**Kick-off: eight-wheeled security patrol robot**

Our site-security division guards depots and industrial yards at night. It wants an unmanned eight-wheeled patrol robot to take over the rounds, and will operate and service the fleet itself. We plan 50 a year.

**Duty**
- Keep up with a walking guard: at least 6 km/h.
- Patrol for four hours at an average draw of 400 W. Our chargers are 48 V.
- Carry 40 kg. This includes two round containers, up to 140 mm across and 10 kg each, lifted out by hand, one on each side.
- Cross kerbs of 90 mm, with at least 130 mm of ground clearance.
- Turn on the spot on dry asphalt in a 2 m aisle.

**Size**
- It travels in a van bay 1.7 m long, 1.1 m wide and 1.3 m high, and must stay inside that envelope in every working position.
- At most 220 kg without payload, for the tail lift.

**Equipment it must carry**
- A thermal and a visible camera that look all round without unwinding, and from 60° below to 60° above the horizon.
- Our laser scanner (109 mm across, 81 mm high), with a clear view to 5° above the horizon over the front half.
- Three gas transmitters, 96 × 90 × 46 mm.
- Our satellite antenna, 150 mm across, with open sky above it.

**Environment and safety**
- Outdoors all year, −10 to 40 °C, IP65.
- It works near people. It must stop when any part of its front touches someone, and have a stop button at each end. The stop function is to meet EN ISO 13849-1, performance level d.
- One person must be able to change the battery in 15 minutes with hand tools.

**Cost**
- Build cost below €28,000 each at this volume.
- One-off tooling below €20,000 in total.

Processes and suppliers are open.

## Design

**Eight wheels in 1.7 m**

I size for the heaviest case. My first estimate of the mass is 160 kg, but a count of the pieces with the motors I need comes nearer 184 kg. With 40 kg of payload that is 224 kg, or 2,200 N.

Kerbs and clearance want large wheels. Four 500 mm wheels in line on each side take 2.0 m, which the van bay rules out. Wheels that fit in line would be under 425 mm, before any gap or bumper. So I stagger them in two rows, with their middles 370 and 450 mm from the centre plane. The 65 mm tyres then overlap in side view with 15 mm between them, and the axles stand only 317.5 mm apart. Width over the tyres is 965 mm.

Turning on the spot in 2 m rules out car-type steering, and steering eight wheels singly needs eight more actuators. It skids instead. With friction of 0.7 and all wheels down, the scrub moment is 0.7 × 2,200 N × 0.318 m = 490 N m. Over a mean track of 0.82 m, with two drives a side, that asks 75 N m of each drive. If the first and last wheels of each side are lifted, the lever halves and so does the torque, to about 37 N m. The same lift helps at kerbs, so the wheels go in pairs on four powered swing arms. A free rocker would be cheaper, but can't lift a wheel on command.

**The arm and its drive**

A motor in each wheel would mean eight motors, each with a power and an encoder lead that move with the arm. I use one gearmotor an arm: 750 W, 40:1, 80 N m rated and 160 N m peak. At 75 rpm a 500 mm tyre runs at 7.1 km/h. The drive's gearbox lies inside the hollow pivot barrel, with the motor behind it, and turns a double sprocket, with one 10B chain to each wheel. Thirty-six links on 16 teeth set the axles 158.75 mm from the pivot. If one wheel takes everything, its chain pulls 80 N m / 40.7 mm = 2.0 kN, and 3.9 kN at the peak; it breaks at 22.2 kN. The chains run in oil in a closed case, each with an acetal shoe that is set from outside.

Swinging ±20° lifts the leading wheel 2 × 158.75 × sin 20° = 109 mm above its partner. A quarter of the weight on one wheel asks 550 N × 0.159 m = 87 N m at the pivot. Half the weight, with full drive torque reacting on the arm, asks 175 + 160 = 335 N m. Bush friction adds perhaps a quarter, making about 420 N m. The swing drive is a 400 W servo, a 20:1 gearbox and a worm on a 45-tooth wheel: 1.27 × 20 × 0.94 × 45 × 0.5 = 540 N m. The driver limits it to 330 N m rated and 500 N m peak. Only seven teeth of the wheel are needed, so it is a bronze sector. The worm's lead angle of 6.3° isn't safely self-locking, so the motor has a brake.

For a 100 mm drop I allow 4 kN on an outer wheel, an estimate still to be tested. The barrel only rocks, so plain bushes serve. The outer one carries 4 kN × 286 / 62 = 18 kN, or 9 MPa on 100 × 20 mm, against the 80 MPa it bears. The wheel's overhang from the side plate gives 4 kN × 0.208 m = 830 N m. Thin sheet can't take that out of plane. Each pivot case therefore stands on the belly with two feet and is bolted to a cross member above, 266 mm higher, which turns the moment into 3.1 kN along each.

**A body for fifty a year**

The tooling limit decides the body. Moulded covers would look smoother, but moulds for the nose, hood and turret would use up the €20,000. I fold 5052 sheet on a press brake and weld it: 3 mm for the lower hull, 2 mm for the nose, side and front walls, and 1.5 mm for the rear wall and the covers. Flat facets suit this, and closed corners only need a seam. The arm and pivot cases are milled from 6061 plate, 200 of each a year, without patterns. The barrel, which carries the whole arm, is 7075. Tooling goes only where shape or number earns it: press tools for 400 wheel discs a year, and dies for the extruded head housings.

The upper hull is screwed down on a foam gasket, with spacers that set the squeeze. A fan draws air through a membrane filter on the left wall, over the electronics, down past motors and battery, and out through a second filter in the tail.

**Looking round and stopping**

The van's height leaves room to put the cameras on a turret, with the tilt axis at 980 mm, above everything on the deck but the tips of two rod antennas. Pan runs endlessly through a slip ring; tilt covers ±90°. Both use a geared stepper and a 2:1 spur pair, rated at 3 N m on the axis. If the whole 7 kg head sat 124 mm out, reaching 60°/s in a quarter of a second would ask 7 × 0.124² × 4.2 = 0.45 N m. Tilting 5 kg that is 20 mm out of balance asks 1 N m. The visible camera has a wiper: 1 N at 41 mm asks about 0.04 N m of a 0.15 N m servo.

The scanner hangs under a hood that carries the satellite antenna. The hood's lowest edge cuts its view at 8° in the worst direction.

The bumper's front is a rubber switching edge. Ultrasonic rangers slow the robot to 0.2 m/s within 1.5 m of an obstacle, because the edge gives only 15 mm after it switches; I estimate 12 mm to stand still. Edge and stop buttons work a two-channel safety relay that drops two contactors in series and the drivers' torque inputs, and the brakes fall.

**Cables, assembly and service**

Drivers, computer and fuses sit on one rubber-mounted tray. The drive motors' leads hang from it in loops that follow the swing. All the deck's leads end in one plug, mated through a rear hatch.

Pivots are built on the bench, lowered into the hull and pushed out through the side plates. The arms follow, then nose, tray, upper hull, deck with head, and battery. Inner wheels go on before the outer ones that overlap them. The 17 kg battery slides out through the tail after 14 screws: ten in the hatch, two in the plug, two in the pack.

**Against the brief**

- Speed: met, 7.1 km/h, and 6 km/h on the frost setting.
- Endurance: met on paper; 48 V × 40 Ah = 1,920 Wh, or 4.8 h at 400 W, but only for a new, warm pack. Four hours take 1,600 Wh, and frost and age both eat into the rest. What the pack still gives at −10 °C and late in its life isn't shown; if that is under 1,600 Wh, it needs more cells.
- Payload: to be tested. The deck skin is 1.5 mm, so the load has to be spread. The holders have 154 mm mouths.
- Kerb: the lift of 109 mm clears 90 mm; the full crossing is to be tested.
- Clearance: met, with 149 mm under the chain tensioners when the hull is level. If the arms of one end were fully swung and those of the other turned back to keep all their wheels down, the hull would pitch by 6°, and the belly's far edge would drop to about 128 mm at the tail or 120 mm at the nose. The controller therefore holds those other arms in line with the hull. It then rises by half the lift, 54 mm, over the 645 mm between the wheels it stands on, and the nose's lowest edge, 194 mm beyond the first axle, keeps 157.6 − 194 × 54 / 645 = 141 mm. The squash of the loaded tyres comes off that and is to be measured; if it is over 11 mm, the controller must allow less swing.
- Turning: met for space, inside a 1.75 m circle. Grip and torque are to be tested.
- Envelope: met in the bay's 1,700 × 1,100 × 1,300 mm: 1,511 × 965 mm, and about 1,170 mm high at worst, when only the front arms raise the hull and a camera is tilted up ahead of the pan axis.
- Mass: met by both estimates, 160 and 184 kg against 220 kg; to be weighed.
- Cameras: met for pan and tilt. Looking aft, the antennas, radio and deck hide part of the view, and steeply downward the robot's own body fills much of it. Turning on the spot brings what lies aft into view, but not the ground close to the robot. Will site security accept that?
- Scanner view and transmitters: met; the view is clear to 8° where 5° is asked, and three transmitters of 96 × 90 × 46 mm sit on the right wall.
- Open sky for the satellite antenna: missed in part. A camera that swings forward and looks down reaches 209 mm from the pan axis, and would hang 48 mm over an antenna that began at 161 mm. The head therefore stands near the middle of the turret's roof, and the antenna begins at 217 mm. The head still hides some sky aft; is that acceptable to the division?
- IP65 and temperature: to be tested. Air inside runs an estimated 8 K above ambient, so after a 40 °C day the pack must cool before it is charged. Below 0 °C it mustn't be charged at all: it has to warm up indoors first, or get a heater, which the model doesn't have.
- Stop on front contact: missed. The edge spans 628 of 965 mm, at one height. The tyres outside it and the nose and hood above it don't switch anything, and rely on scanner and rangers. Switching bumpers have to cover the whole front, tyres, nose and hood included; the length and turning circle they cost, and how they clear a 90 mm kerb, the stop button and the view of scanner and rangers, are to be worked out. The model below doesn't have these bumpers, the safety-rated sensors for the slowing or the tail edge yet, and no robot may go out without all three.
- Stop buttons: met, one at each end. Performance level d is to be validated. It must also cover the slowing to 0.2 m/s, with safety-rated sensors: from 7.1 km/h, at a friction of 0.7, the robot needs 280 mm for braking alone, and rolls further before the brakes bite. On ice, with a friction of about 0.1, braking takes 2.0 m, more than the 1.5 m at which the slowing starts, and even from 0.2 m/s it takes 20 mm, more than the edge gives. The controller therefore has a frost setting, which holds the robot to 6 km/h and slows it to 0.1 m/s from 2.5 m on, within the rangers' 3 m: braking then takes 1.4 m and 5 mm. It is on unless site security switches it off for a night without frost. Performance level d must cover this setting and its switch too, and the safety-rated sensors must reach its 2.5 m.
- Battery change: to be timed.
- Build cost and tooling: not costed; prices for the pieces, the press tools and the dies are needed before release.

Two more trade-offs are mine. There is no switching edge at the tail, only two rangers; one must be added behind the rear tyres, clear of the battery hatch, the stop button and the rangers' view. What it adds to the length counts in the van bay too. Barrel, arm case and sector are reamed together, so they are replaced as a set.

design.py (build123d, millimetres) builds the pieces and their assembly, and ends with product, the parts list, where each made piece names the folder of its shop programs. Its other words: bodies: what moves as one, the first standing still; joins: how the copies of a body hold; joints: a tree, each at 0 in the pose drawn; couples: gears, screws, belts and cables; rolls: how it runs on the floor; cables: drawn only; order: each copy with the way it comes from, and how far; show: about six seconds of the product at work; along: threaded on before the wire is fixed; carries: the load of its use; yearly: how many are made in a year; spec: the ratings, loads, sizes and flows of such a product; drives: what moves each axis; tools: tool points with their payload; tolerances: datums, sizes and fits that matter, by piece. Part 1 of 6:

FILE: design.py
"""Eight-wheeled outdoor patrol robot with four swing arms and a two-camera pan-tilt head.

x forward, y left, z up; the origin lies on the ground between the second and the third wheel.
Names that end in _Y are distances from the centre plane, the same on both sides.
"""
import math
from functools import cache

from build123d import *


# ---------------------------------------------------------------- Fasteners and fits
PITCH = {3: 0.5, 4: 0.7, 5: 0.8, 6: 1.0, 8: 1.25, 10: 1.5, 12: 1.75, 16: 2.0}
CLEAR = {3: 3.4, 4: 4.5, 5: 5.5, 6: 6.6, 8: 9.0, 10: 11.0, 12: 12.5}
TAP_DRILL = {3: 2.5, 4: 3.3, 5: 4.2, 6: 5.0, 8: 6.8, 10: 8.5, 12: 10.2}
CLINCH = {3: (4.2, 6.3, 1.5), 4: (5.4, 7.9, 2), 5: (6.4, 8.7, 2), 6: (8.7, 11, 4)}  # hole, body, height
BLIND_CLINCH = {3: (8.5, 5.3), 4: (9.8, 7.1), 5: (9.8, 7.1)}  # closed at the end: height, depth of thread
STANDOFF_HOLE = {3: 4.2, 5: 7.1}
SPACER_D = {3: 6, 4: 8, 5: 10}  # of the rings that a screw clamps, beside a foam gasket
SLIP = 0.04  # comes off a shaft or spigot that is pushed in by hand
LEAD = 0.5  # lead-in chamfer
EDGE_BREAK = 0.3  # every sheet metal blank is brushed on both sides before it is bent, welded or coated; its edges are drawn square
END_FLOAT, SHIM_T = 0.3, 0.5  # play along a pair of ball bearings; a shim, which is chosen at assembly
FOAM_T, FOAM_GAP, FOAM_W = 3, 2, 10  # seals as they are sold, and as they are squeezed
GASKET_T, GASKET_GAP = 0.5, 0.4
THIN_FOAM_T, THIN_FOAM_GAP = 1.5, 1  # of the head's housings
PANEL_SEAL_T, PANEL_SEAL_GAP = 1.2, 1
BONDED_SEAL_T, PAPER_T = 1, 0.5
CORNER_CORD, CORNER_SEAT = 1.5, 2.1  # an O-ring in a chamfer, squeezed by 18 %
CORNER_IN = CORNER_SEAT / (2 + math.sqrt(2))  # its middle, from shaft and face
DIMPLE = 1.7  # how deep a shaft is drilled for a set screw

# ---------------------------------------------------------------- Wheels
TYRE_D, TYRE_W, TREAD_BLOCKS, TREAD_DEPTH = 500, 65, 56, 4  # 2.50-15
BEAD_D, BEAD_W, BEAD_SEAT, BEAD_TAPER, RIM_FLANGE = 383, 47, 7.5, 5, 14  # tubeless rim 15 M/C x MT 1.85, ISO 4249-3
RIM_D, RIM_W, RIM_WALL, WELL_D, WELL_W = BEAD_D + 2 * RIM_FLANGE, 58, 3, 354, 23
DISC_T, DISC_CROWN, DISC_DISH_R, DISC_SKIRT = 3, 22, 70, 8
OPENINGS, OPENING_R, OPENING_L, OPENING_W = 6, 144, 78, 36
SCOOP_R, SCOOP_W, SCOOP_DEPTH = 120, 90, 9  # the hollow round each opening
SPOKE_R, SPOKE_W, SPOKE_DEPTH = 108, (12, 30), 3  # the rib pressed into each spoke
RIB_R, RIB_W, RIB_H = (38, 58), (8, 22), 3  # raised between the wheel nuts
PRESS_SLOPE = 38
VALVE_D, VALVE_BULB, VALVE_WAY, VALVE_ANGLE = 8.8, 11, 13, 30  # hole in the rim; its bulb springs out in the disc's wider way; behind a spoke
STUDS, STUD_PCD, STUD_ANGLE, HUB_PILOT_D = 4, 108, 15, 50
HUB_BAY_R, HUB_BAY_D = 68, 70  # cut out between the studs
CASTLE_H, CASTLE_SLOT, CASTLE_PIN = 19, (4.5, 6), (4, 22)  # DIN 935, M16
AXLE_WASHER = (17, 40, 6)  # DIN 7349, M16
INNER_Y, OUTER_Y = 370, 450  # middles of the two rows
AXLE_Z = TYRE_D / 2

# ---------------------------------------------------------------- Swing arms
CHAIN_PITCH, CHAIN_LINKS, CHAIN_ROLLER, CHAIN_PLATE, CHAIN_W = 15.875, 36, 10.16, 14.7, 19.6  # 10B-1, ISO 606
CHAIN_INSIDE, CHAIN_PLATE_T, CHAIN_PIN = 9.65, 1.7, 5.08
SPROCKET_TEETH, SPROCKET_OD, SPROCKET_T, SPROCKET_L, SPROCKET_HUB = 16, 88, 9.1, 31, 34
SPROCKET_RECESS = (41, 62, 5)  # between hub and teeth: its two diameters and its depth
SPROCKET_R = CHAIN_PITCH / 2 / math.sin(math.pi / SPROCKET_TEETH)
ARM_L = (CHAIN_LINKS - SPROCKET_TEETH) / 2 * CHAIN_PITCH  # pivot to axle
WHEELBASE_X = 15  # its middle
PIVOT_X = {s: WHEELBASE_X + s * 2 * ARM_L for s in (1, -1)}  # front, rear
SWING = 20
ARM_Y, ARM_H, ARM_FLOOR, ARM_WEB, ARM_WALL = 251, 58.5, 14, 3.5, 4
ARM_R, ARM_BLEND, EAR_R, LID_SCREW_R = 55, 10, 5.5, 56
ARM_HUB_R, AXLE_BOSS_R = 55, 26  # the floor is left thick round the pivot and round the axles' bearings
ARM_RECESS, ARM_BEARING_Z = 6, 3
LID_T = 5
LID_Y = ARM_Y + ARM_H + PAPER_T
HOUSING_Y = LID_Y + LID_T
HOUSING_SCREW_ANGLES = (-100, -33, 33, 100)
LID_SCREW_X, BOSS_SCREW_X = (50, 30), 11  # in the upper and the lower wall; screw and dowel beside each tensioner
LID_DOWEL, LID_SLOT_L = (4, 12), 5  # the lid takes one dowel in a hole, the other in a slot that points at it
SPROCKET_Y = ARM_Y + 21
TENSIONER_X, TENSIONER_WALL, TENSIONER_BOSS, TENSIONER_L = ARM_L / 2, 11, 32, 50  # M10; its shoe goes in by 18, which takes up 4 of chain
THRUST_POINT, THRUST_NECK = (8, 9), (7.2, 3, 6.5)  # DIN 6332: diameter and length; diameter, and from where to where above the tip
SHOE_L, SHOE_W, SHOE_H, SHOE_R, SHOE_RIB = 36, 18, 11, 80, (9, 2)  # the chain's plates slide on it, and its rib guides them
SHOE_BAY, SHOE_PIN = (58, 60), (2, 16)  # length, and floor from the arm's middle line
PLUG_D, PLUG_PITCH, PLUG_L, PLUG_WALL, PLUG_BOSS = 10, 1, 8, 10, 20  # DIN 908, to fill and to drain the oil
AXLE_D, AXLE_END_D, AXLE_BODY_D, AXLE_COLLAR, AXLE_FLATS = 25, 20, 28, (32, 4), 22  # hub and sprocket sit on hexagons
HEXAGON_PLAY = 0.1  # comes off the axle's flats
AXLE_HOLLOW = (12, 60)  # drilled out at its inner end, where it hardly bends
INNER_BEARING, OUTER_BEARING, AXLE_SEAL = (20, 42, 12), (25, 47, 12), (35, 47, 7)  # 6004, 6005
HOUSING_D, HOUSING_FLANGE, HOUSING_SPIGOT = 57, (2 * (LID_SCREW_R + EAR_R), 6), (56, 5)
CIRCLIP_T, CIRCLIP_GROOVE = 1.75, (49.5, 1.85)  # DIN 472, 47
HUB_D, HUB_T, HUB_BACK, HUB_FRONT, SLEEVE_L = 130, 12, 19, 5, 11
BEARING_BACK = HUB_BACK + SLEEVE_L + OUTER_BEARING[2]  # wheel's middle to the axle's shoulder
DRIVE_D, DRIVE_L, DRIVE_PILOT, DRIVE_PCD, DRIVE_SHAFT, DRIVE_KEY = 80, 245, 60, 70, 20, (6, 6, 28)  # gearbox of size 80
DRIVE_SHOULDER, DRIVE_KEY_AT, DRIVE_END = 4, 22, 40  # along its shaft
END_WASHER = (32, 4)
LID_BEARING, SPROCKET_WAIST, SPROCKET_SHOULDER = (35, 55, 10), 34, 40  # 61907, on the double sprocket's outer end
LID_CAP_SPIGOT, LID_CAP_FLANGE, LID_CAP_PCD, LID_CAP_H = 60, (80, 5), 71, 12

# ---------------------------------------------------------------- Pivots
PIVOT_BUSH, BUSH_FLANGE, BUSH_PLAY = (100, 105, 20), (113, 2.5), 0.08  # plain bushes, since the arm only rocks; ISO 3547
PIVOT_SEAL = (98, 120, 12)  # its track passes freely through the bush
BARREL_Y = ARM_Y + ARM_RECESS
BARREL_D, BARREL_STEP, BARREL_FLANGE, BARREL_PCD = PIVOT_SEAL[0], 106, (132, 10), 89
BARREL_BORE, BARREL_NECK, FLANGE_SWEEP = 92, (81, 24), 30  # the neck holds the arm's screws
WORM_MODULE, WORM_WHEEL_TEETH, WORM_R, WORM_BACKLASH = 4, 45, 18, 0.2  # one start, lead angle 6.3 degrees
WHEEL_R = WORM_MODULE * WORM_WHEEL_TEETH / 2
WORM_LEAD = math.pi * WORM_MODULE
WORM_Z, WORM_Y = WHEEL_R + WORM_R, 197  # above the pivot; from the centre plane
WORM_L, WORM_SPAN, WORM_NECK_D, WORM_BEARING, WORM_END_D, WORM_KEY = 48, 100, 20, (15, 35, 11.75), 14, (5, 5, 14)  # 30202
SECTOR_TEETH, SECTOR_T, SECTOR_WEB, SECTOR_RIM_R, SECTOR_R = 7, 26, (-4, 8), 78, WHEEL_R + 1.5 * WORM_MODULE  # the web's faces, from the middle of the teeth
SECTOR_SCREW_R, SECTOR_SCREW_ANGLES, SECTOR_DOWEL_ANGLES, SECTOR_DOWEL = 60, (-22, 0, 22), (-11, 11), (6, 20)
CASE_Y, CASE_W, CASE_TOP, CASE_R, CASE_SPIGOT, CASE_POCKET = 171, 156, 137, 75, (130, 9), 16
CASE_FLOOR_Y = 218.5  # the outer bush's flange lies on it, the inner one's on the cover
THRUST_Y = (CASE_Y + BUSH_FLANGE[1] + END_FLOAT, CASE_FLOOR_Y - BUSH_FLANGE[1])  # the barrel's shoulders
LUG_T, LUG_TOP, LUG_SCREW_Y, LUG_SCREW_Z = 12, 212, (182, 226), (159, 202)  # on the case, for the cross member; heights above the pivot
LUG_WASHER = (8.4, 16, 1.6)
FOOT_X, FOOT_W, FOOT_DEPTH, FOOT_SCREW_Y, FOOT_SHIM = 55, 16, 25, 222, 1  # two feet on the belly; shims take up the play in the welded hull
CASE_BORE_R, CASE_SWEEP_R, CASE_SWEEP, CASE_WALL = 68, SECTOR_R + 3, 55, 4  # room for the flange and for the sector
O_RING, O_RING_GROOVE = (134, 2), (2.8, 1.5)  # bore and cord; width and depth
CASE_EAR_R, CASE_EAR_ANGLES, CASE_TOP_SCREW = 77, (0, -60, -120, 180), (71, 36)
STOP_AT, STOP_PIN, STOP_SLEEVE_D, STOP_RING_T, STOP_THREAD = (48, 94), (16, 20), 28, 1.5, 15  # ISO 7379, M12; the arm meets them 2 degrees beyond its range
COVER_T, COVER_TOP, COVER_BOSS_D, COVER_SPIGOT, NIPPLE_AT = 5, 105, 117, (126, 8), (0, 92)  # the spigot's bore and length
CAP_D, CAP_T, CAP_PILOT, CAP_SCREW_AT, ADAPTER_D, ADAPTER_L, ADAPTER_FLANGE = 68, 6, 45, (24, 15), 80, 36, 18
CAP_RELIEF = (46, 16)  # the case holds each spigot round the cup of its bearing
COUPLING_D, COUPLING_L, COUPLING_AT = 26, 42, 64
SWING_FLANGE, SWING_L, SWING_PILOT, SWING_PCD = 62, 190, 50, 70

# ---------------------------------------------------------------- Lower hull
HULL_BACK, HULL_FRONT, HULL_FLOOR, HULL_Y = -600, 685, 160, 242
SIDE_T, BELLY_T, HATCH_T = 3, 3, 2
TOW_EYE, TOW_EYE_D, TOW_LUG_R = (HULL_BACK - 20, 250), 25, 27  # in each side plate, for towing and lashing
LEDGE_Y, LEDGE_Z, STRIP_T, PLATE_T, FRAME_T, FRAME_END = 300, 478, 2, 2, 3, 30
PLATE_Z = LEDGE_Z - STRIP_T - PLATE_T
FRAME_Z = PLATE_Z - FOAM_GAP - FRAME_T
INSIDE_Y = HULL_Y - SIDE_T
HULL_MIDDLE, LEDGE_ROW = (HULL_BACK + HULL_FRONT) / 2, 268
LEDGE_SCREWS = [(x, s * LEDGE_ROW) for s in (-1, 1) for x in range(-570, 656, 175)]
END_SCREWS = [(HULL_FRONT - 20, y) for y in (-90, 90)]
CROSS_H, CROSS_FLANGE, CROSS_LIP, CROSS_T, CROSS_Y = 74, 30, 17, 3, INSIDE_Y - 2
CROSS_Z = FRAME_Z - CROSS_H
CROSS_AT = [(x - s * (LUG_T / 2 + CROSS_T), -s) for s, x in PIVOT_X.items()]  # the web's face, and the way it looks
SIDE_SCREWS = [(645, 342), (620, 399), (637, 450)]  # they close the threads for accessories
BEAM, BEAM_WALL, BEAM_WAY_D = (60, 30), 2, 16  # box section behind the bumper
BATTERY, BATTERY_X, BATTERY_Z = (212, 300, 192), -560, 194  # it slides out through the tail; its back and its foot
BATTERY_RUNNER, BATTERY_EAR, BATTERY_SOCKET = (180, 5, 4), (14, 3, 13), (70, 24, 140)  # length, width, height; width, thickness, height of its screw; width, depth, height on the pack
BATTERY_JACKS = [(s * (BATTERY_SOCKET[0] / 2 + 6), 0) for s in (-1, 1)]  # two screws lock the plug to the pack
BATTERY_WAY, BATTERY_WAY_Z, RAIL = (336, 198), 290, (188, 12, 50)
BELLY_WAY = (436, 286)  # to the motors' plugs and the grease nipples
TRAY, TRAY_T, TRAY_LIP, MOUNT_D, MOUNT_H, MOUNT_AT = (1024, 370), 2, 16, 20, 20, (18, 160)  # mounts: behind the web of a cross member, and aside
TRAY_Z = CROSS_Z + CROSS_H + MOUNT_H
REAR_PANEL = {name: (y, 440, d) for name, y, d in (("Isolator", -120, 22), ("Brake release", -60, 22), ("Stop button", 0, 22), ("Reset button", 60, 22),
                                                   ("Charge socket", 120, 22), ("Vent", 190, 12))}  # y, z, hole
EARTH_AT, EARTH_D, EARTH_NUT_T = (-205, 440), 6, 5.2  # in the rear panel, on a spot that is left bare
REAR_RANGERS, RANGER_L = [(s * 214, 330) for s in (-1, 1)], 30  # ultrasonic, beside the battery hatch

# ---------------------------------------------------------------- Nose and bumper
NOSE_T, NOSE_R, NOSE_TOP = 2, 3, LEDGE_Z - STRIP_T
NOSE_BACK = HULL_FRONT + NOSE_T
CHEEK_Y, CHEEK_X, CHEEK_FOOT = (172, 308), (753, 717), 168  # inner and outer edge
CHEEK_KNEE, CHEEK_CHIN = (422, 446), (228, 200)
PANEL_X, PANEL_TOP_X, PANEL_KNEE, PANEL_CHIN = 745, 699, 424, 230
WINDOW, WINDOW_Z, LENS_Y = (304, 40), 393, (-132, -110, 110, 132)
WINDOW_TAPE_W, WINDOW_TAPE_T = 6, 1  # between panel and window
NOSE_SCREWS = [(y, z) for y in (-210, 210) for z in (240, 440)]
RANGER_Y, NOSE_GLAND_Z, BUTTON_DEEP = (LENS_Y[2] + LENS_Y[3]) / 2, 431, 20
BUMPER_X, BUMPER_Z, BUMPER_R, BUMPER_ANGLE, BUMPER_TUBE = 775, 348, 2380, 15, (15, 25, 2)
EDGE_DEPTH, EDGE_WALL = 25, 2  # the bumper's front is a hollow rubber switching edge
EDGE_LEAD_Y, EDGE_WAY_D = 60, 11  # its lead runs back through tube and nose
NOSE_GLANDS = [(y, NOSE_GLAND_Z) for y in (-RANGER_Y, 0, EDGE_LEAD_Y, RANGER_Y)]
POST_Y, POST_D = 150, 20
LAMP_PLATE, LAMP_PLATE_X, LAMP_PLATE_CUT, LAMP_Y, LAMP_Z, LAMP_D = (420, 62), 683, (25, 13), 145, 510, 42
LAMP_GLANDS = [(640, s * LAMP_Y) for s in (-1, 1)]  # in the top plate
PLATE_SCREWS = [(x, s * 205) for x in (565, 630) for s in (-1, 1)]  # in the top plate; like the one at the foot of each wall they close the threads for accessories

# ---------------------------------------------------------------- Upper hull and covers
WALL_Y, WALL_FRONT, WALL_T, WALL_LIP = 225, 547, 2, 26
SKIN_T, SKIN_R, DECK_Z = 1.5, 2, 710
DECK_X = (2, 530)
DECK_SCREWS = [(x, s * 209) for s in (-1, 1) for x in (40, 190, 340, 490)]
DECK_END_SCREWS = [(WALL_LIP / 2, s * 70) for s in (-1, 1)]
DECK_FRONT_SCREWS = [(535, s * 160) for s in (-1, 1)]
HOOD_Y, HOOD_X, HOOD_LEAN, HOOD_FOOT = 228, 766, 0.45, 628
HOOD_TAB, HOOD_SCREWS = (700, 140), [(712, -120), (712, 120)]  # from x, half width; it rests the hood's tip on the shelf
HOOD_FRONT = [(85, DECK_Z), (HOOD_Y, 688), (HOOD_Y, HOOD_FOOT), (150, 612)]  # half of its outline: y, z
SCANNER_X, SCANNER_D, SCANNER_H = 606, 109, 81
GNSS_X, GNSS_D = 672, 150
FAIRING_Y, FAIRING_FOOT, FAIRING_SLOPE, FAIRING_TOE = 251.5, 527, 0.19, -105
FAIRING_KNEE, FAIRING_TAIL, FAIRING_TIP = -470, (-585, 580), (-614, 547)
FAIRING_SCREWS = [(x, 540) for x in (-422, -293, -164)]
FIN_FEET, FIN_TOP = ((-466, 132), (-50, 48)), (-226, 51, 786)
TURRET_Z, TURRET_KNEE, TURRET_Y = 880, 847, (120, 110, 80, 56)  # half widths: foot, knee, roof, roof's ends
TURRET_FOOT, TURRET_KNEE_X = ((163, 72), (278, 540), (570, 65)), (346, 530)
SPEAKER_COVER, SPEAKER_Z, SPEAKER_D = (96, 148, 26), 797, 66
HOLDER_X, HOLDER_Y, HOLDER_D, HOLDER_Z, HOLDER_MOUTH, HOLDER_RISE = 445, 350, 168, (598, 705), 154, 34
HOLDER_SCREWS = [(HOLDER_X + x, z) for x in (-55, 55) for z in (615, 680)]
SENSOR, SENSOR_X, SENSOR_Z, GLAND_X, GLAND_Z = (96, 46, 90), (37, 166, 295), 645, (62, 189, 316), 563
SENSOR_EAR = (15, 18, 3)  # on each side: reach, height, thickness
ROOF_X, ROOF_Y, ROOF_LIP = (10, 360), 277, 11
WALL_SCREWS, WALL_FOOT_SCREW = [(446, 536), (520, 536)], (516, 488)
CLAMP_BAR, CLAMP_REACH, CLAMP_PITCH = (90, 16, 26), 18, 15  # inside the wall, on those screws
REAR_WAY, HATCH_RIM = (340, 320), 24  # under the fairing
FAN, FAN_PITCH, FAN_BORE, FAN_AT = (120, 25), 105, 116, (240, 610)  # inside the left wall
FILTER, FILTER_PACK, FILTER_THREAD = (200, 160, 45), 28, 9  # one over the fan's inlet, one over the outlet in the battery hatch
DOUBLER_T, ROOF_DOUBLER, DECK_DOUBLER = 3, 150, [(28, 176), (62, 176), (140, 40)]  # under the head; under antennas and radio (half of its outline)
DOUBLER_SCREW_AT = (46, 64)  # in the turret's roof, from the head's axis
ANTENNA_AT, ANTENNA_D, ANTENNA_TOP = (45, 153), 20, 996
RADIO_X, RADIO_W, RADIO_TOP, RADIO_GLAND = 124, 56, 964, (75, -62)

# ---------------------------------------------------------------- Head
HEAD_X, TILT_Z, PAN_ANGLE = 380, 980, -53  # the cameras reach 209 from the pan axis, which ends short of the satellite antenna
BASE_W, BASE_H, BASE_SCREW, BASE_WAY = 95, 27.5, 38, 88
HEAD_BEARING, PAN_SEAL, TILT_SEAL = (20, 32, 7), (25, 40, 7), (20, 30, 5)  # 61804
SPINDLE_D, SPINDLE_BORE, SPINDLE_FLANGE, SPINDLE_PCD = 20, 12, (54, 4), 42
BOX_W, BOX_DEPTH, BOX_TOP, BOX_R, BOX_FLOOR, CHEEK_T, CHEEK_PAD, CHEEK_BOSS = 135, 112, 48, 14, 6, 8, 3, 6
BASE_Z = TURRET_Z + GASKET_GAP
BOX_BOTTOM = BASE_Z + BASE_H + SPINDLE_FLANGE[1] - TILT_Z
PROFILE_WALL, PORT_IN, PORT_DEPTH = 3, 9, 11  # of the three extruded housings; screw ports from each side
POD_Y, POD_W, POD_L, POD_R, BEZEL_T, MASK_T, BACK_T = 124, 108, 150, 12, 8, 2, 4
THERMAL_POD, VISIBLE_POD = (-60, 66), (-52, 52)  # bottom and top, from the tilt axis
THERMAL_MASK, VISIBLE_MASK, MASK_W = (-24, 62), (-48, 48), 100
THERMAL_LENS, VISIBLE_LENS = (10, 36), (-8, 44)  # height, diameter
SPOT_AT, SPOT_D, WIPER_AT, WIPER_L, WIPER_SWEEP = [(-19, 32), (19, 32)], 17, (35, -29), 68, 95
BLADE_L, WIPER_LEAF, ROCKER_W, ROCKER_PIN, ROCKER_Z = 54, (5, 0.4), 7, 1.2, 6  # the blade rocks on a pin over the middle of the window
ROCKER_Y = WIPER_L - BLADE_L / 2
WIPER_SERVO, WIPER_SEAL, WIPER_SCREWS = (16, 32, 30), (4, 8, 2), [(0, 10), (0, 20)]  # screws, from its shaft
WIPER_END_D, WIPER_FLAT = 3, 1  # the end of its shaft, and its flat from the axis
WIPER_HUB, WIPER_HUB_Z = (12, 4.5), 3  # above the glass; a set screw M3 holds it from below
DAYLIGHT_AT, POD_VENT_AT = (0, 49), (0, -32)
SHIELD_L, SHIELD_AHEAD, SHIELD_SKIRT, SHIELD_SCREW_X = 160, 6, 45, 50  # the sun shield over each camera
GEAR_MODULE, GEAR_TEETH, PINION_TEETH, GEAR_T, GEAR_L, GEAR_HUB, PINION_HUB = 1, 60, 30, 8, 20, 32, 20
GEAR_SPAN = GEAR_MODULE * (GEAR_TEETH + PINION_TEETH) / 2
STEPPER_D, STEPPER_L, STEPPER_PILOT, STEPPER_PCD, STEPPER_SHAFT = 36, 68, 22, 28, 8
STAND_R, STAND_ANGLES, STAND_L, DRIVE_PLATE_T, TILT_MOTOR_ANGLE = 38, (-60, 60, 180), 30, 3, 42
PLATE_DOWEL_R, PLATE_DOWEL_ANGLE, PLATE_DOWEL, PLATE_DOWEL_DEPTH = 36, 76, (4, 40), 7
SLIP_RING_PCD, TILT_BODY_D, TILT_WAY_D = 35, 24, 11
ENCODER_RING, ENCODER_GAP, ENCODER_R, ENCODER_HEAD = (54, 2), 0.5, 26, (20, 11)  # the ring lies on the gear, the reading head hangs from the drive plate
TILT_RANGE, TILT_STOP_R, TILT_STOP_GROOVE = 90, 24.5, (6, 4)  # a pin in the gear meets the ends of a groove in the cheek 3 degrees beyond the range
HEAD_TERMINALS, HEAD_TERMINALS_AT = (14, 50, 12), (32, 26)  # on the box's floor
POD_HUB = (52, 6, 32, 17)  # flange, its thickness, boss, length

# ---------------------------------------------------------------- Units on the tray: size and places
DRIVER, DRIVER_AT = (150, 100, 40), (424, 120)  # from the middle of the wheelbase
COMPUTER, COMPUTER_AT = (170, 120, 55), (200, 107)
ROUTER, ROUTER_AT = (110, 90, 30), (30, 10)
CONVERTER, CONVERTER_AT = (100, 60, 30), (-10, 135)
CONTACTOR, CONTACTORS_AT = (70, 50, 60), [(-250, 135), (-150, 135)]
FUSE, FUSE_AT = (80, 30, 30), (-370, -28)
DIODE, DIODE_AT = (50, 30, 30), (-370, 28)
BRANCH_FUSES, BRANCH_FUSES_AT = (160, 30, 30), (-170, 60)
SAFETY_RELAY, SAFETY_RELAY_AT = (120, 45, 40), (-10, -135)
DECK_SOCKET, DECK_SOCKET_AT, DECK_PLUG_H = (120, 30, 30), (-140, -57), 25  # under the rear hatch, like the fuses
UNIT_EAR = (12, 3)  # at each end of a unit: reach, thickness
POWER_BOARD, POWER_BOARD_AT = (140, 90), (-190, -133)
CONTROL_BOARD, CONTROL_BOARD_AT = (140, 90), (160, -120)
BOARD_T, BOARD_STAND, BOARD_EDGE = 1.6, 8, 5
TRAY_WINDOWS = [((165, -18), (110, 80)), ((410, 0), (190, 90)), ((280, -110), (70, 100))]  # middle and size
AIR_RIM = 18  # left round the window under each driver, board and the computer, through which the air reaches its base
BATTERY_GLANDS, MOTOR_GLANDS = [(-470, -16), (-470, 16)], [(90, 15), (62, 15)]  # they take the pull of the hanging leads; the motors' lie inboard of each pivot
POWER_PLUGS = {"supply": (-58, -6), "lamp switch": (60, 6), "fan": (35, -30), **{name: (-45 + 15 * k, 34) for k, name in enumerate(("router", "radio", "scanner", "satellite", "computer", "control", "lamps"))}}
LAMP_PLUGS = [POWER_PLUGS["lamps"], (15, -30)]
CONTROL_PLUGS = {**{name: (x, 36) for name, x in (("supply", -50), ("computer", -30), ("drivers", -10), ("safety relay", 22), ("lamps", 50))},
                 **{name: (-15 + 30 * k, -36) for k, name in enumerate(("pan motor", "pan encoder", "slip ring"))}}
TRANSMITTER_PLUGS = [(-57, -10), (-57, -19), (-57, -28)]
RANGER_PLUGS = [(61, 18 - 9 * k) for k in range(4)]


# ================================================================ Sketches and hole cutters
def polar(r, angle):
    return r * math.cos(math.radians(angle)), r * math.sin(math.radians(angle))


def ring(pcd, count, start=0):
    return [polar(pcd / 2, start + 360 * k / count) for k in range(count)]


def four(x, y):
    return [(a * x, b * y) for a in (-1, 1) for b in (-1, 1)]


def round_about(size, counts, margin):
    """Screws round an opening, a margin outside it: so many along each long and each short side, corners included."""
    x, y = size[0] / 2 + margin, size[1] / 2 + margin
    spread = lambda half, count: [half * (2 * k / (count - 1) - 1) for k in range(count)]
    return [(u, s * y) for s in (-1, 1) for u in spread(x, counts[0])] + [(s * x, v) for s in (-1, 1) for v in spread(y, counts[1])[1:-1]]


def frame(origin, z=(0, 0, 1), x=None):
    return Plane(origin, x_dir=x, z_dir=z).location


def chamfered(points):
    """The outline with a chamfer at each point that has a third number."""
    out = []
    for k, (r, z, *size) in enumerate(points):
        if not size:
            out.append((r, z))
            continue
        for a, b, *_ in (points[k - 1], points[(k + 1) % len(points)]):
            run = math.hypot(a - r, b - z)
            out.append((r + (a - r) * size[0] / run, z + (b - z) * size[0] / run))
    return out


def rounded(points, plane=Plane.XY):
    """A sketch of the outline, with a radius at each point that has a third number."""
    with BuildSketch(plane) as outline:
        with BuildLine():
            Polyline(*[p[:2] for p in points], close=True)
        make_face()
        for x, y, *radius in points:
            if radius:
                fillet(outline.vertices().sort_by_distance((x, y, 0))[0], radius[0])
    return outline.sketch


def half_section(profile):
    """The sketch that a turned piece is revolved from: (radius, z, chamfer)."""
    return rounded(chamfered(profile), Plane.XZ)


def hexagon(flats, z=0):
    with BuildSketch(top(z)) as outline:
        RegularPolygon(flats / 2, 6, major_radius=False)
    return outline.sketch


def annulus(bore, outside, z=0):
    with BuildSketch(top(z)) as outline:
        Circle(outside / 2)
        Circle(bore / 2, mode=Mode.SUBTRACT)
    return outline.sketch


def kinks(sketch):
    """The vertices at which two edges meet at an angle."""
    found = []
    for vertex in sketch.vertices():
        ways = [e.tangent_at(t) for e in sketch.edges() for t in (0, 1) if (e.position_at(t) - Vector(vertex)).length < 1e-5]
        if abs(ways[0].dot(ways[1])) < 0.9999:
            found.append(vertex)
    return found


def turned(profile):
    with BuildPart() as piece:
        revolve(half_section(profile), Axis.Z)
    return piece.part


def bush(bore, outside, length, edge=0.3):
    return [(bore / 2, 0, edge), (outside / 2, 0, edge), (outside / 2, length, edge), (bore / 2, length, edge)]


@cache
def plain(d, depth):
    """Cutters go down from z = 0."""
    return turned([(0, 0), (d / 2, 0), (d / 2, -depth), (0, -depth)])


@cache
def tapped(d, depth):
    """A blind thread, drilled three pitches deeper."""
    r, floor = TAP_DRILL[d] / 2, depth + 3 * PITCH[d]
    return turned([(0, 0), (d / 2, 0), (d / 2, -depth), (r, -depth), (r, -floor), (0, -floor - r * math.tan(math.radians(31)))])


@cache
def drilled(d, depth):
    return turned([(0, 0), (d / 2, 0), (d / 2, -depth), (0, -depth - d / 2 * math.tan(math.radians(31)))])


@cache
def countersunk(d, depth):
    head, r = 1.12 * d, CLEAR[d] / 2
    return turned([(0, 0), (head, 0), (r, r - head), (r, -depth), (0, -depth)])


@cache
def counterbored(d, depth, sunk):
    head, r = {5: 5, 6: 5.5}[d], CLEAR[d] / 2
    return turned([(0, 0), (head, 0), (head, -sunk), (r, -sunk), (r, -depth), (0, -depth)])


@cache
def seat(d, depth, lead=LEAD):
    """A bore with its lead-in."""
    return turned([(0, 0), (d / 2 + lead, 0), (d / 2, -lead), (d / 2, -depth), (0, -depth)])


def cutters(cutter, plane, points):
    """Copies of a cutter at points of a plane, pointing into it."""
    return [plane.location * Pos(*p) * cutter for p in points]


def top(z):
    return Plane.XY.offset(z)


def under(z):
    """A face that looks down; its y is the piece's -y."""
    return Plane((0, 0, z), x_dir=(1, 0, 0), z_dir=(0, 0, -1))


def flipped(points):
    return [(x, -y) for x, y in points]


def key_depth(key):
    """Of the keyway in the shaft, DIN 6885."""
    return {5: 3, 6: 3.5, 8: 4}[key[0]]


def keyway(d, key, z):
    """The sketch of a shaft's keyway, on its floor, which faces +x."""
    with BuildSketch(Plane((d / 2 - key_depth(key), 0, z), x_dir=(0, 0, 1), z_dir=(1, 0, 0))) as slot:
        SlotOverall(key[2], key[0])
    return slot.sketch


def keyway_top(d, key):
    return d / 2 + key[1] - key_depth(key) + 0.3


def hub_keyway(d, key, z):
    with BuildSketch(top(z)) as slot:
        Rectangle(keyway_top(d, key), key[0], align=(Align.MIN, Align.CENTER))
    return slot.sketch


def tooth_gap(module, teeth, backlash, helix=0):
    """The room between two involute teeth, 20 degrees, about the +x axis."""
    slant = math.cos(math.radians(helix))
    pitch_r, pressure = module * teeth / 2 / slant, math.atan(math.tan(math.radians(20)) / slant)
    base, root, tip = pitch_r * math.cos(pressure), pitch_r - 1.25 * module, pitch_r + 1.1 * module

    def flank(r):
        roll = math.acos(min(base / r, 1))
        half = math.pi / 2 / teeth + backlash / 2 / pitch_r + math.tan(roll) - roll - math.tan(pressure) + pressure
        return polar(r, math.degrees(half))

    side = [flank(root + (tip - root) * k / 5) for k in range(6)]
    with BuildSketch() as gap:
        with BuildLine():
            Spline(*side)
            Spline(*flipped(side))
            Line(side[0], flipped(side)[0])
            Polyline(side[-1], (tip + 1, 0), flipped(side)[-1])
        make_face()
    return gap.sketch


# ================================================================ Folded sheet
def normal_of(points):
    return sum((a.cross(b) for a, b in zip(points, points[1:] + points[:1])), Vector()).normalized()


def panels(facets, out, t, r, beside=(), stands=None, relief=0):
    """Works out a folded piece from the facets of its outer face; the first one looks toward out.

    Each further facet is bent from the first earlier one with which it shares an edge. Other shared edges, also
    those with the facets beside it, are corner seams for welding. stands: the plane that its foot is welded on.
    relief: how far a bend stops short of a corner where it meets another.
    Gives the flat panels (corners, normal) and the bends (parent, child, start, end, way across the parent, angle).
    """
    facets = [[Vector(p) for p in f] for f in (*facets, *beside)]
    count = len(facets) - len(beside)
    sides = lambda f: list(zip(f, f[1:] + f[:1]))
    has = lambda f, a, b: any((p - a).length + (q - b).length < 1e-6 for p, q in sides(f))
    if normal_of(facets[0]).dot(Vector(out)) < 0:
        facets[0].reverse()
    parent = {}
    for k, facet in enumerate(facets[1:], 1):
        parent[k], a, b = next((j, a, b) for j in range(k) for a, b in sides(facets[j]) if has(facet, a, b) or has(facet, b, a))
        if has(facet, a, b):
            facet.reverse()
    normals, flats, edges = [normal_of(f) for f in facets], [], {}
    for k, (facet, n) in enumerate(zip(facets[:count], normals)):
        lines = []
        for i, (a, b) in enumerate(sides(facet)):
            along, back = (b - a).normalized(), 0
            inward = n.cross(along)
            other = next((j for j, f in enumerate(facets) if j != k and has(f, b, a)), None)
            if other is not None:
                angle = math.atan2(n.cross(normals[other]).dot(along), n.dot(normals[other]))
                if max(k, other) < count and (parent.get(k) == other or parent.get(other) == k):
                    back = (r + t * (angle > 0)) * math.tan(abs(angle) / 2)
                    edges[k, other] = i, inward, angle
                else:
                    back = t * math.tan(max(angle, 0) / 2) + 0.15
            elif stands and max(abs((p - stands.origin).dot(stands.z_dir)) for p in (a, b)) < 1e-6:
                back = t * max(n.dot(stands.z_dir), 0) / inward.dot(stands.z_dir)
            lines.append((a + inward * back, along, inward))
        flats.append(([p + u * ((q - p).dot(w) / u.dot(w)) for (p, u, _), (q, _, w) in zip(lines[-1:] + lines[:-1], lines)], n))
    bends, ends = [], [p for k in range(1, count) for p in sides(facets[parent[k]])[edges[parent[k], k][0]]]
    for k in range(1, count):
        i, inward, angle = edges[parent[k], k]
        a, b = sides(flats[parent[k]][0])[i]
        along = (b - a).normalized()
        low, high = sorted((p - a).dot(along) for p in sides(flats[k][0])[edges[k, parent[k]][0]])
        short = [relief * (sum((p - q).length < 1e-6 for q in ends) > 1) for p in sides(facets[parent[k]])[i]]
        bends.append((parent[k], k, a + along * (max(low, 0) + short[0]), a + along * (min(high, (b - a).length) - short[1]), -inward, angle))
    return flats, bends


def folded(facets, out, t, r, **more):
    """The solid of a folded piece: its panels, and a bend of inside radius r between them."""
    flats, bends = panels(facets, out, t, r, **more)
    solids = [Solid.extrude(Face(Wire.make_polygon(corners)), n * -t) for corners, n in flats]
    for parent, _, a, b, _, angle in bends:
        n = flats[parent][1]
        axis = Axis(a - n * (r + t), b - a) if angle > 0 else Axis(a + n * r, a - b)
        solids.append(Solid.revolve(Face(Wire.make_polygon([a, b, b - n * t, a - n * t])), math.degrees(abs(angle)), axis))
    return solids[0].fuse(*solids[1:], tol=1e-4).clean()


def across(a, b, y):
    """The facet between two points (x, z) of a side view, y to each side."""
    return [(a[0], -y, a[1]), (b[0], -y, b[1]), (b[0], y, b[1]), (a[0], y, a[1])]


def other_side(facets):
    return [[(x, -y, z) for x, y, z in facet] for facet in facets]


def whole(half):
    """The facet that is symmetric about the centre plane, from its left corners."""
    return half + other_side([half[::-1]])[0]


def on_facet(points, x=None, y=None, z=None):
    """The point of the plane through three points that has the two coordinates given."""
    a, n = Vector(points[0]), normal_of([Vector(p) for p in points[:3]])
    known = Vector(*(v or 0 for v in (x, y, z)))
    way = Vector(*(float(v is None) for v in (x, y, z)))
    return tuple(known + way * ((a - known).dot(n) / way.dot(n)))


# ================================================================ Wheels; z points away from the hull
BEAD_TOE = (BEAD_D / 2 - BEAD_SEAT * math.tan(math.radians(BEAD_TAPER)), BEAD_W / 2 - BEAD_SEAT)
RIM_HUMP = (BEAD_D / 2 + 2, BEAD_TOE[1] - 3, 2)  # keeps the bead on its seat when the wheel skids sideways
RIM_SIDE = [(WELL_D / 2, WELL_W / 2, 4), (BEAD_TOE[0] - RIM_WALL, BEAD_TOE[1] - 0.5, 2), (BEAD_D / 2 - RIM_WALL, RIM_W / 2 - 3, 4), (RIM_D / 2 - 4, RIM_W / 2 - 2.5, 1),
            (RIM_D / 2 - 3, RIM_W / 2, 1), (RIM_D / 2, RIM_W / 2, 1), (RIM_D / 2, BEAD_W / 2, 3), (BEAD_D / 2, BEAD_W / 2, 1), (*BEAD_TOE, 1), RIM_HUMP,
            (WELL_D / 2 + RIM_WALL, WELL_W / 2 - 2, 2)]
RIM_SECTION = RIM_SIDE + [(r, -z, radius) for r, z, radius in RIM_SIDE[::-1]]


VALVE_SEAT = Plane((*polar(WELL_D / 2 + RIM_WALL, VALVE_ANGLE), 0), x_dir=(0, 0, 1), z_dir=(*polar(1, VALVE_ANGLE), 0))


def make_rim():
    """Bought: rolled, flash butt welded, expanded to size and tested for leaks."""
    with BuildPart() as rim:
        revolve(rounded(RIM_SECTION, Plane.XZ), Axis.Z)
        add(cutters(plain(VALVE_D, 2 * RIM_WALL), VALVE_SEAT.offset(1), [(0, 0)]), mode=Mode.SUBTRACT)
    return rim.part


def disc_form(inside):
    """All that lies under the disc's outer face (inside = 0) or under its inner face (inside = DISC_T)."""
    slope = math.tan(math.radians(PRESS_SLOPE))
    shift = inside * math.tan(math.radians(PRESS_SLOPE / 2))
    crown, edge, foot = DISC_CROWN - inside, WELL_D / 2 - 0.1, -DISC_SKIRT - 20
    shoulder = 7  # height at which the skirt begins
    with BuildPart() as form:
        revolve(rounded([(0, DISC_T - inside), (DISC_DISH_R + shift, DISC_T - inside, 9 + inside), (DISC_DISH_R + (DISC_CROWN - DISC_T) / slope + shift, crown, 14 - inside),
                         (edge - (DISC_CROWN - shoulder) / slope - shift, crown, 12 - inside), (edge - inside, shoulder - inside * math.tan(math.radians(45 - PRESS_SLOPE / 2)), 9 - inside),
                         (edge - inside, foot), (0, foot)], Plane.XZ), Axis.Z)
        hollows = []
        for depth, start, (near, far), radius, turn in ((SCOOP_DEPTH, SCOOP_R, (SCOOP_W - 16, SCOOP_W + 14), 26, 0), (SPOKE_DEPTH, SPOKE_R, SPOKE_W, 4, 180 / OPENINGS)):
            floor = rounded([(start, -near / 2, radius), (WELL_D / 2 + 12, -far / 2, 3), (WELL_D / 2 + 12, far / 2, 3), (start, near / 2, radius)])
            hollow = loft([Pos(0, 0, crown - depth + rise) * offset(floor, shift + rise / slope + 0.01, mode=Mode.PRIVATE) for rise in (0, depth + 1)], ruled=True, mode=Mode.PRIVATE)
            hollows += [Rot(0, 0, turn + 360 * k / OPENINGS) * hollow for k in range(OPENINGS)]
        add(hollows, mode=Mode.SUBTRACT)
        crest = rounded([(RIB_R[0], -RIB_W[0] / 2, 3), (RIB_R[1], -RIB_W[1] / 2, 5), (RIB_R[1], RIB_W[1] / 2, 5), (RIB_R[0], RIB_W[0] / 2, 3)])
        rib = loft([Pos(0, 0, DISC_T - inside + RIB_H - drop) * offset(crest, drop / slope - shift + 0.01, mode=Mode.PRIVATE) for drop in (0, RIB_H + 1)], ruled=True, mode=Mode.PRIVATE)
        add([Rot(0, 0, STUD_ANGLE + 360 * (k + 0.5) / STUDS) * rib for k in range(STUDS)])
    return form.part


def opening(k):
    """The outline of one of the disc's six openings, (x, y, corner radius)."""
    half_l, half_w, turn = OPENING_L / 2, OPENING_W / 2, math.radians(360 * k / OPENINGS)
    points = [(-half_w, -18, 40), (-9, -half_l, 13), (10, -half_l, 12), (half_w, -15, 50), (half_w, 15, 50), (10, half_l, 12), (-9, half_l, 13), (-half_w, 18, 40)]
    return [((OPENING_R + u) * math.cos(turn) - v * math.sin(turn), (OPENING_R + u) * math.sin(turn) + v * math.cos(turn), r) for u, v, r in points]


def make_disc():
    with BuildPart() as disc:
        add(disc_form(0))
        add(disc_form(DISC_T), mode=Mode.SUBTRACT)
        split(bisect_by=top(-DISC_SKIRT), keep=Keep.TOP)
        for k in range(OPENINGS):
            extrude(rounded(opening(k)), DISC_CROWN, dir=(0, 0, 1), mode=Mode.SUBTRACT)
        add(plain(HUB_PILOT_D + 0.4, DISC_T).moved(Pos(0, 0, DISC_T)), mode=Mode.SUBTRACT)
        add(cutters(plain(CLEAR[10], DISC_T), top(DISC_T), ring(STUD_PCD, STUDS, STUD_ANGLE)), mode=Mode.SUBTRACT)
        add(cutters(plain(VALVE_WAY, 12), VALVE_SEAT, [(0, 0)]), mode=Mode.SUBTRACT)
    return disc.part


def make_valve():
    """Bought; the rim's well lies between its rubber foot and its bulb."""
    r = VALVE_D / 2 + 0.2
    return turned([(1.2, 3), (6.5, 3, 1), (6.5, 0), (r, 0), (r, -RIM_WALL), (VALVE_BULB / 2, -RIM_WALL - 0.6), (VALVE_BULB / 2, -RIM_WALL - 2), (3.8, -16), (3.8, -30, 1), (0, -30), (0, -20), (1.2, -20)])


def make_tyre():
    r, half, bead = TYRE_D / 2, TYRE_W / 2, BEAD_W / 2
    with BuildPart() as tyre:
        with BuildSketch(Plane.XZ):
            with BuildLine():
                for s in (-1, 1):
                    Polyline((BEAD_D / 2 + 12, s * (bead - 6)), (BEAD_TOE[0], s * (bead - 6)), (BEAD_D / 2 - 0.2, s * (bead - 1)), (BEAD_D / 2 + 1, s * bead), (RIM_D / 2 + 0.5, s * bead), (RIM_D / 2 + 2, s * (half - 4)))
                    ThreePointArc((RIM_D / 2 + 2, s * (half - 4)), (r - 25, s * half), (r - 13, s * (half - 2)))  # side wall
                ThreePointArc((r - 13, 2 - half), (r, 0), (r - 13, half - 2))  # tread
                ThreePointArc((BEAD_D / 2 + 12, 6 - bead), (r - 9, 0), (BEAD_D / 2 + 12, bead - 6))  # air
            make_face()
            with Locations((r, -6), (r, 6)):
                Rectangle(2 * TREAD_DEPTH, 2.5, mode=Mode.SUBTRACT)
        revolve(axis=Axis.Z)
        grooves = [Rot(0, 0, 360 * (k + (s > 0) / 2) / TREAD_BLOCKS) * Pos(r - 3.5, 0, s * 21) * Rot(0, -s * 31, 0) * Rot(s * 24, 0, 0) for k in range(TREAD_BLOCKS) for s in (-1, 1)]
        with Locations(*grooves):
            Box(2 * TREAD_DEPTH + 3, 6, 31, mode=Mode.SUBTRACT)
    return tyre.part


BROACH_D, HEXAGON_LEAD = AXLE_FLATS - 0.2, 2  # the bore before it is broached; its lead-in reaches past the corners
HUB_PROFILE = [(BROACH_D / 2, -HUB_BACK, HEXAGON_LEAD), (22, -HUB_BACK, 1), (22, -HUB_T), (HUB_D / 2, -HUB_T, 1), (HUB_D / 2, 0, 1),
               (HUB_PILOT_D / 2, 0), (HUB_PILOT_D / 2, HUB_FRONT, 1), (BROACH_D / 2, HUB_FRONT, LEAD)]


def make_hub():
    with BuildPart() as hub:
        revolve(half_section(HUB_PROFILE), Axis.Z)
        extrude(hexagon(AXLE_FLATS, -HUB_BACK), HUB_BACK + HUB_FRONT, mode=Mode.SUBTRACT)
        add(cutters(plain(10, HUB_T), top(0), ring(STUD_PCD, STUDS, 45)), mode=Mode.SUBTRACT)  # M10 studs
        add(cutters(plain(HUB_BAY_D, HUB_T), top(0), ring(2 * HUB_BAY_R, STUDS)), mode=Mode.SUBTRACT)
    return hub.part


# ================================================================ Swing arms; y up, z away from the hull
AXLE_Y = ARM_Y + ARM_BEARING_Z  # the axles' inner ends
SPACER_L = SPROCKET_Y - AXLE_Y - INNER_BEARING[2]
AXLE_THREAD_L = AXLE_WASHER[2] + CASTLE_H + 2
SLEEVE_PROFILE = bush(AXLE_D, AXLE_SEAL[0], SLEEVE_L, LEAD)
SPACER_PROFILE = bush(AXLE_END_D + 0.5, AXLE_BODY_D - 1, SPACER_L)


def axle_hexagons(wheel_y):
    """From where to where the sprocket's and the hub's hexagon lie along the axle."""
    return (SPROCKET_Y - AXLE_Y, SPROCKET_Y + SPROCKET_L - AXLE_Y), (wheel_y - HUB_BACK - AXLE_Y, wheel_y + HUB_FRONT - AXLE_Y)


def axle_flats(z):
    """What is milled off the seat to leave a hexagon."""
    with BuildSketch(top(z)) as flats:
        Circle(AXLE_D / 2 + 1)
        RegularPolygon((AXLE_FLATS - HEXAGON_PLAY) / 2, 6, major_radius=False, mode=Mode.SUBTRACT)
    return flats.sketch


def axle_profile(wheel_y):
    seat_r, body = (AXLE_D - SLIP / 2) / 2, (SPROCKET_Y + SPROCKET_L - AXLE_Y, wheel_y - BEARING_BACK - AXLE_Y)
    sprocket, nut = SPROCKET_Y - AXLE_Y + 0.5, wheel_y + HUB_FRONT - 1 - AXLE_Y
    end = nut + AXLE_THREAD_L
    return [(0, 0), (AXLE_END_D / 2, 0, 1), (AXLE_END_D / 2, sprocket), (seat_r, sprocket, LEAD), (seat_r, body[0]), (AXLE_BODY_D / 2, body[0], 0.3),
            (AXLE_BODY_D / 2, body[1] - 2 * AXLE_COLLAR[1]), (AXLE_COLLAR[0] / 2, body[1] - AXLE_COLLAR[1]), (AXLE_COLLAR[0] / 2, body[1], 0.3),
            (seat_r, body[1]), (seat_r, nut, LEAD), (8, nut), (8, end, 1.5), (0, end)]  # M16; its run-out lies under the washer


def axle_pin_face(wheel_y):
    """Where the pin that locks the castle nut enters the axle."""
    return flank(8).shift_origin((8, 0, wheel_y + HUB_FRONT + AXLE_WASHER[2] + CASTLE_H - CASTLE_SLOT[1] / 2 - AXLE_Y))

def axle(wheel_y):
    with BuildPart() as shaft:
        profile = axle_profile(wheel_y)
        revolve(half_section(profile), Axis.Z)
        for start, end in axle_hexagons(wheel_y):
            extrude(axle_flats(start), end - start, mode=Mode.SUBTRACT)
        add(cutters(drilled(8, 10), top(profile[-1][1]), [(0, 0)]) + cutters(plain(CASTLE_PIN[0], 16), axle_pin_face(wheel_y), [(0, 0)]), mode=Mode.SUBTRACT)
        add(cutters(drilled(*AXLE_HOLLOW), under(0), [(0, 0)]), mode=Mode.SUBTRACT)
    return shaft.part


def make_long_axle():
    return axle(OUTER_Y)


def make_short_axle():
    return axle(INNER_Y)


def make_seal_sleeve():
    return turned(SLEEVE_PROFILE)


def make_axle_spacer():
    return turned(SPACER_PROFILE)


def housing_profile(wheel_y):
    """Bearing, circlip and seal go in from the wheel's side; this bearing locates the axle."""
    end, bore, spigot = wheel_y - HUB_BACK - 1 - HOUSING_Y, OUTER_BEARING[1] / 2, (HOUSING_SPIGOT[0] - SLIP) / 2
    shoulder = wheel_y - BEARING_BACK - HOUSING_Y
    return [(spigot, -HOUSING_SPIGOT[1], LEAD), (spigot, 0), (HOUSING_FLANGE[0] / 2, 0, LEAD), (HOUSING_FLANGE[0] / 2, HOUSING_FLANGE[1], 1), (HOUSING_D / 2, HOUSING_FLANGE[1], 8),
            (HOUSING_D / 2, end, 1), (bore, end, LEAD), (bore, shoulder), (bore - 3, shoulder), (bore - 3, shoulder - 4), (bore + 1, shoulder - 4), (bore + 1, -HOUSING_SPIGOT[1], LEAD)]


def circlip_z(wheel_y):
    return wheel_y - BEARING_BACK + OUTER_BEARING[2] - HOUSING_Y


def axle_housing(wheel_y):
    with BuildPart() as housing:
        revolve(half_section(housing_profile(wheel_y)), Axis.Z)
        add(cutters(plain(*CIRCLIP_GROOVE), under(circlip_z(wheel_y)), [(0, 0)]), mode=Mode.SUBTRACT)
        add(cutters(plain(CLEAR[5], HOUSING_FLANGE[1]), top(HOUSING_FLANGE[1]), [polar(LID_SCREW_R, a) for a in HOUSING_SCREW_ANGLES]), mode=Mode.SUBTRACT)
    return housing.part


def make_long_housing():
    return axle_housing(OUTER_Y)


def make_short_housing():
    return axle_housing(INNER_Y)


AXLES = [(ARM_L, 0), (-ARM_L, 0)]
HOUSING_SCREWS = [(s * (ARM_L + x), y) for s in (1, -1) for x, y in (polar(LID_SCREW_R, a) for a in HOUSING_SCREW_ANGLES)]
ARM_SCREWS, ARM_DOWELS, DRIVE_SCREWS, LID_CAP_SCREWS = ring(BARREL_PCD, 8, 22.5), ring(BARREL_PCD, 4), ring(DRIVE_PCD, 4, 45), ring(LID_CAP_PCD, 4, 45)
CHAIN_Y = {1: SPROCKET_Y + SPROCKET_L - SPROCKET_T / 2, -1: SPROCKET_Y + SPROCKET_T / 2}  # to the case's +x and -x end
TENSIONER_FACE, PLUG_FACE = SHOE_BAY[1] + TENSIONER_WALL, ARM_R - ARM_WALL + PLUG_WALL
TENSIONERS = [Plane((s * TENSIONER_X, -TENSIONER_FACE, y - ARM_Y), x_dir=(0, 0, 1), z_dir=(0, -1, 0)) for s, y in CHAIN_Y.items()]  # one under each chain
OIL_PLUGS = [Plane((0, s * PLUG_FACE, (ARM_FLOOR + ARM_H) / 2), x_dir=(0, 0, 1), z_dir=(0, s, 0)) for s in (-1, 1)]
LID_DOWELS, BOSS_SCREWS = ([(s * (TENSIONER_X + aside), TENSIONER_WALL / 2 - TENSIONER_FACE) for s in (-1, 1)] for aside in (-BOSS_SCREW_X, BOSS_SCREW_X))
EAR_SCREWS = [(s * x, y) for s in (-1, 1) for x, y in zip(LID_SCREW_X, (LID_SCREW_R, -LID_SCREW_R))]
LID_SCREWS = EAR_SCREWS + BOSS_SCREWS
INNER_SEAT = ARM_FLOOR - ARM_BEARING_Z + 2 * END_FLOAT  # the inner bearing floats


def shoe_bays(wall=0):
    with BuildSketch() as bays:
        with Locations(*[(s * TENSIONER_X, -SHOE_BAY[1] / 2) for s in (-1, 1)]):
            RectangleRounded(SHOE_BAY[0] + 2 * wall, SHOE_BAY[1] + 2 * wall, ARM_BLEND + wall)
    return bays.sketch


@cache
def arm_outline():
    with BuildSketch() as outline:
        SlotCenterToCenter(2 * ARM_L, 2 * ARM_R)
        add(shoe_bays(ARM_WALL))
        with Locations(*[(s * TENSIONER_X, -TENSIONER_FACE / 2) for s in (-1, 1)]):
            RectangleRounded(TENSIONER_BOSS, TENSIONER_FACE, 4)
        RectangleRounded(PLUG_BOSS, 2 * PLUG_FACE, 2)
        with Locations(*HOUSING_SCREWS, *EAR_SCREWS):
            Circle(EAR_R)
        offset(amount=ARM_BLEND)
        offset(amount=-ARM_BLEND)  # blends the ears in
    return outline.sketch


def chain_room():
    with BuildSketch() as room:
        SlotCenterToCenter(2 * ARM_L, 2 * (ARM_R - ARM_WALL))
        add(shoe_bays())
    return room.sketch


def arm_pockets():
    with BuildSketch() as pockets:
        SlotCenterToCenter(2 * ARM_L, 2 * (ARM_R - ARM_WALL) - 1)
        Circle(ARM_HUB_R, mode=Mode.SUBTRACT)
        fillet(kinks(pockets.sketch_local), ARM_BLEND)
        with Locations(*AXLES):
            Circle(AXLE_BOSS_R, mode=Mode.SUBTRACT)
    return pockets.sketch


def make_arm_case():
    with BuildPart() as case:
        extrude(arm_outline(), ARM_H)
        extrude(Pos(0, 0, ARM_FLOOR) * chain_room(), ARM_H, mode=Mode.SUBTRACT)
        extrude(Pos(0, 0, ARM_WEB) * arm_pockets(), ARM_FLOOR, mode=Mode.SUBTRACT)
        floor = top(ARM_FLOOR)
        add(cutters(seat(INNER_BEARING[1], INNER_SEAT), floor, AXLES) + cutters(plain(34, INNER_SEAT + 0.5), floor, AXLES), mode=Mode.SUBTRACT)
        add(cutters(plain(34, ARM_FLOOR), floor, [(0, 0)]), mode=Mode.SUBTRACT)
        add(cutters(seat(BARREL_D, ARM_RECESS), under(0), [(0, 0)]) + cutters(seat(DRIVE_PILOT, 3.5), under(ARM_RECESS), [(0, 0)]), mode=Mode.SUBTRACT)
        web = ARM_FLOOR - ARM_RECESS
        add(cutters(countersunk(5, web), floor, ARM_SCREWS) + cutters(countersunk(6, web), floor, DRIVE_SCREWS) + cutters(plain(5, web), floor, ARM_DOWELS), mode=Mode.SUBTRACT)
        add([face.location * plain(10, TENSIONER_WALL) for face in TENSIONERS], mode=Mode.SUBTRACT)  # M10
        add([face.location * plain(PLUG_D, PLUG_WALL) for face in OIL_PLUGS], mode=Mode.SUBTRACT)  # M10 x 1
        add(cutters(tapped(5, 15), top(ARM_H), HOUSING_SCREWS + LID_SCREWS) + cutters(drilled(LID_DOWEL[0], 9), top(ARM_H), LID_DOWELS), mode=Mode.SUBTRACT)
    return case.part


def make_arm_gasket():
    """Oil-proof gasket paper, which the screws clamp solid."""
    with BuildPart() as gasket:
        extrude(arm_outline(), PAPER_T)
        extrude(chain_room(), PAPER_T, mode=Mode.SUBTRACT)
        add(cutters(plain(CLEAR[5], PAPER_T), top(PAPER_T), HOUSING_SCREWS + LID_SCREWS + LID_DOWELS), mode=Mode.SUBTRACT)
    return gasket.part


def lid_slot():
    with BuildSketch() as slot:
        with Locations(LID_DOWELS[1]):
            SlotOverall(LID_SLOT_L, LID_DOWEL[0])
    return slot.sketch


def make_arm_lid():
    with BuildPart() as lid:
        extrude(arm_outline(), LID_T)
        face = top(LID_T)
        add(cutters(seat(HOUSING_SPIGOT[0], LID_T, CORNER_SEAT), face, AXLES) + cutters(plain(LID_DOWEL[0], LID_T), face, LID_DOWELS[:1]), mode=Mode.SUBTRACT)
        extrude(lid_slot(), LID_T, mode=Mode.SUBTRACT)
        add(cutters(plain(CLEAR[5], LID_T), face, HOUSING_SCREWS) + cutters(countersunk(5, LID_T), face, LID_SCREWS), mode=Mode.SUBTRACT)
        add(cutters(seat(LID_CAP_SPIGOT, LID_T, CORNER_SEAT), face, [(0, 0)]) + cutters(plain(4, LID_T), face, LID_CAP_SCREWS), mode=Mode.SUBTRACT)  # M4
    return lid.part


def lid_cap_profile():
    """z = 0 lies on the lid; the bearing floats in it."""
    spigot, bore, floor = (LID_CAP_SPIGOT - SLIP) / 2, LID_BEARING[1] / 2, LID_BEARING[2] + 2 * END_FLOAT - LID_T
    room = END_WASHER[0] / 2 + 2
    return [(0, LID_CAP_H), (bore + 3, LID_CAP_H, 4), (bore + 3, LID_CAP_FLANGE[1]), (LID_CAP_FLANGE[0] / 2, LID_CAP_FLANGE[1], LEAD), (LID_CAP_FLANGE[0] / 2, 0, LEAD),
            (spigot, 0), (spigot, -LID_T, LEAD), (bore, -LID_T, LEAD), (bore, floor), (bore - 3, floor), (room, LID_CAP_H - 2), (0, LID_CAP_H - 2)]


def make_lid_cap():
    with BuildPart() as cap:
        revolve(half_section(lid_cap_profile()), Axis.Z)
        add(cutters(plain(CLEAR[4], LID_CAP_FLANGE[1]), top(LID_CAP_FLANGE[1]), LID_CAP_SCREWS), mode=Mode.SUBTRACT)
    return cap.part
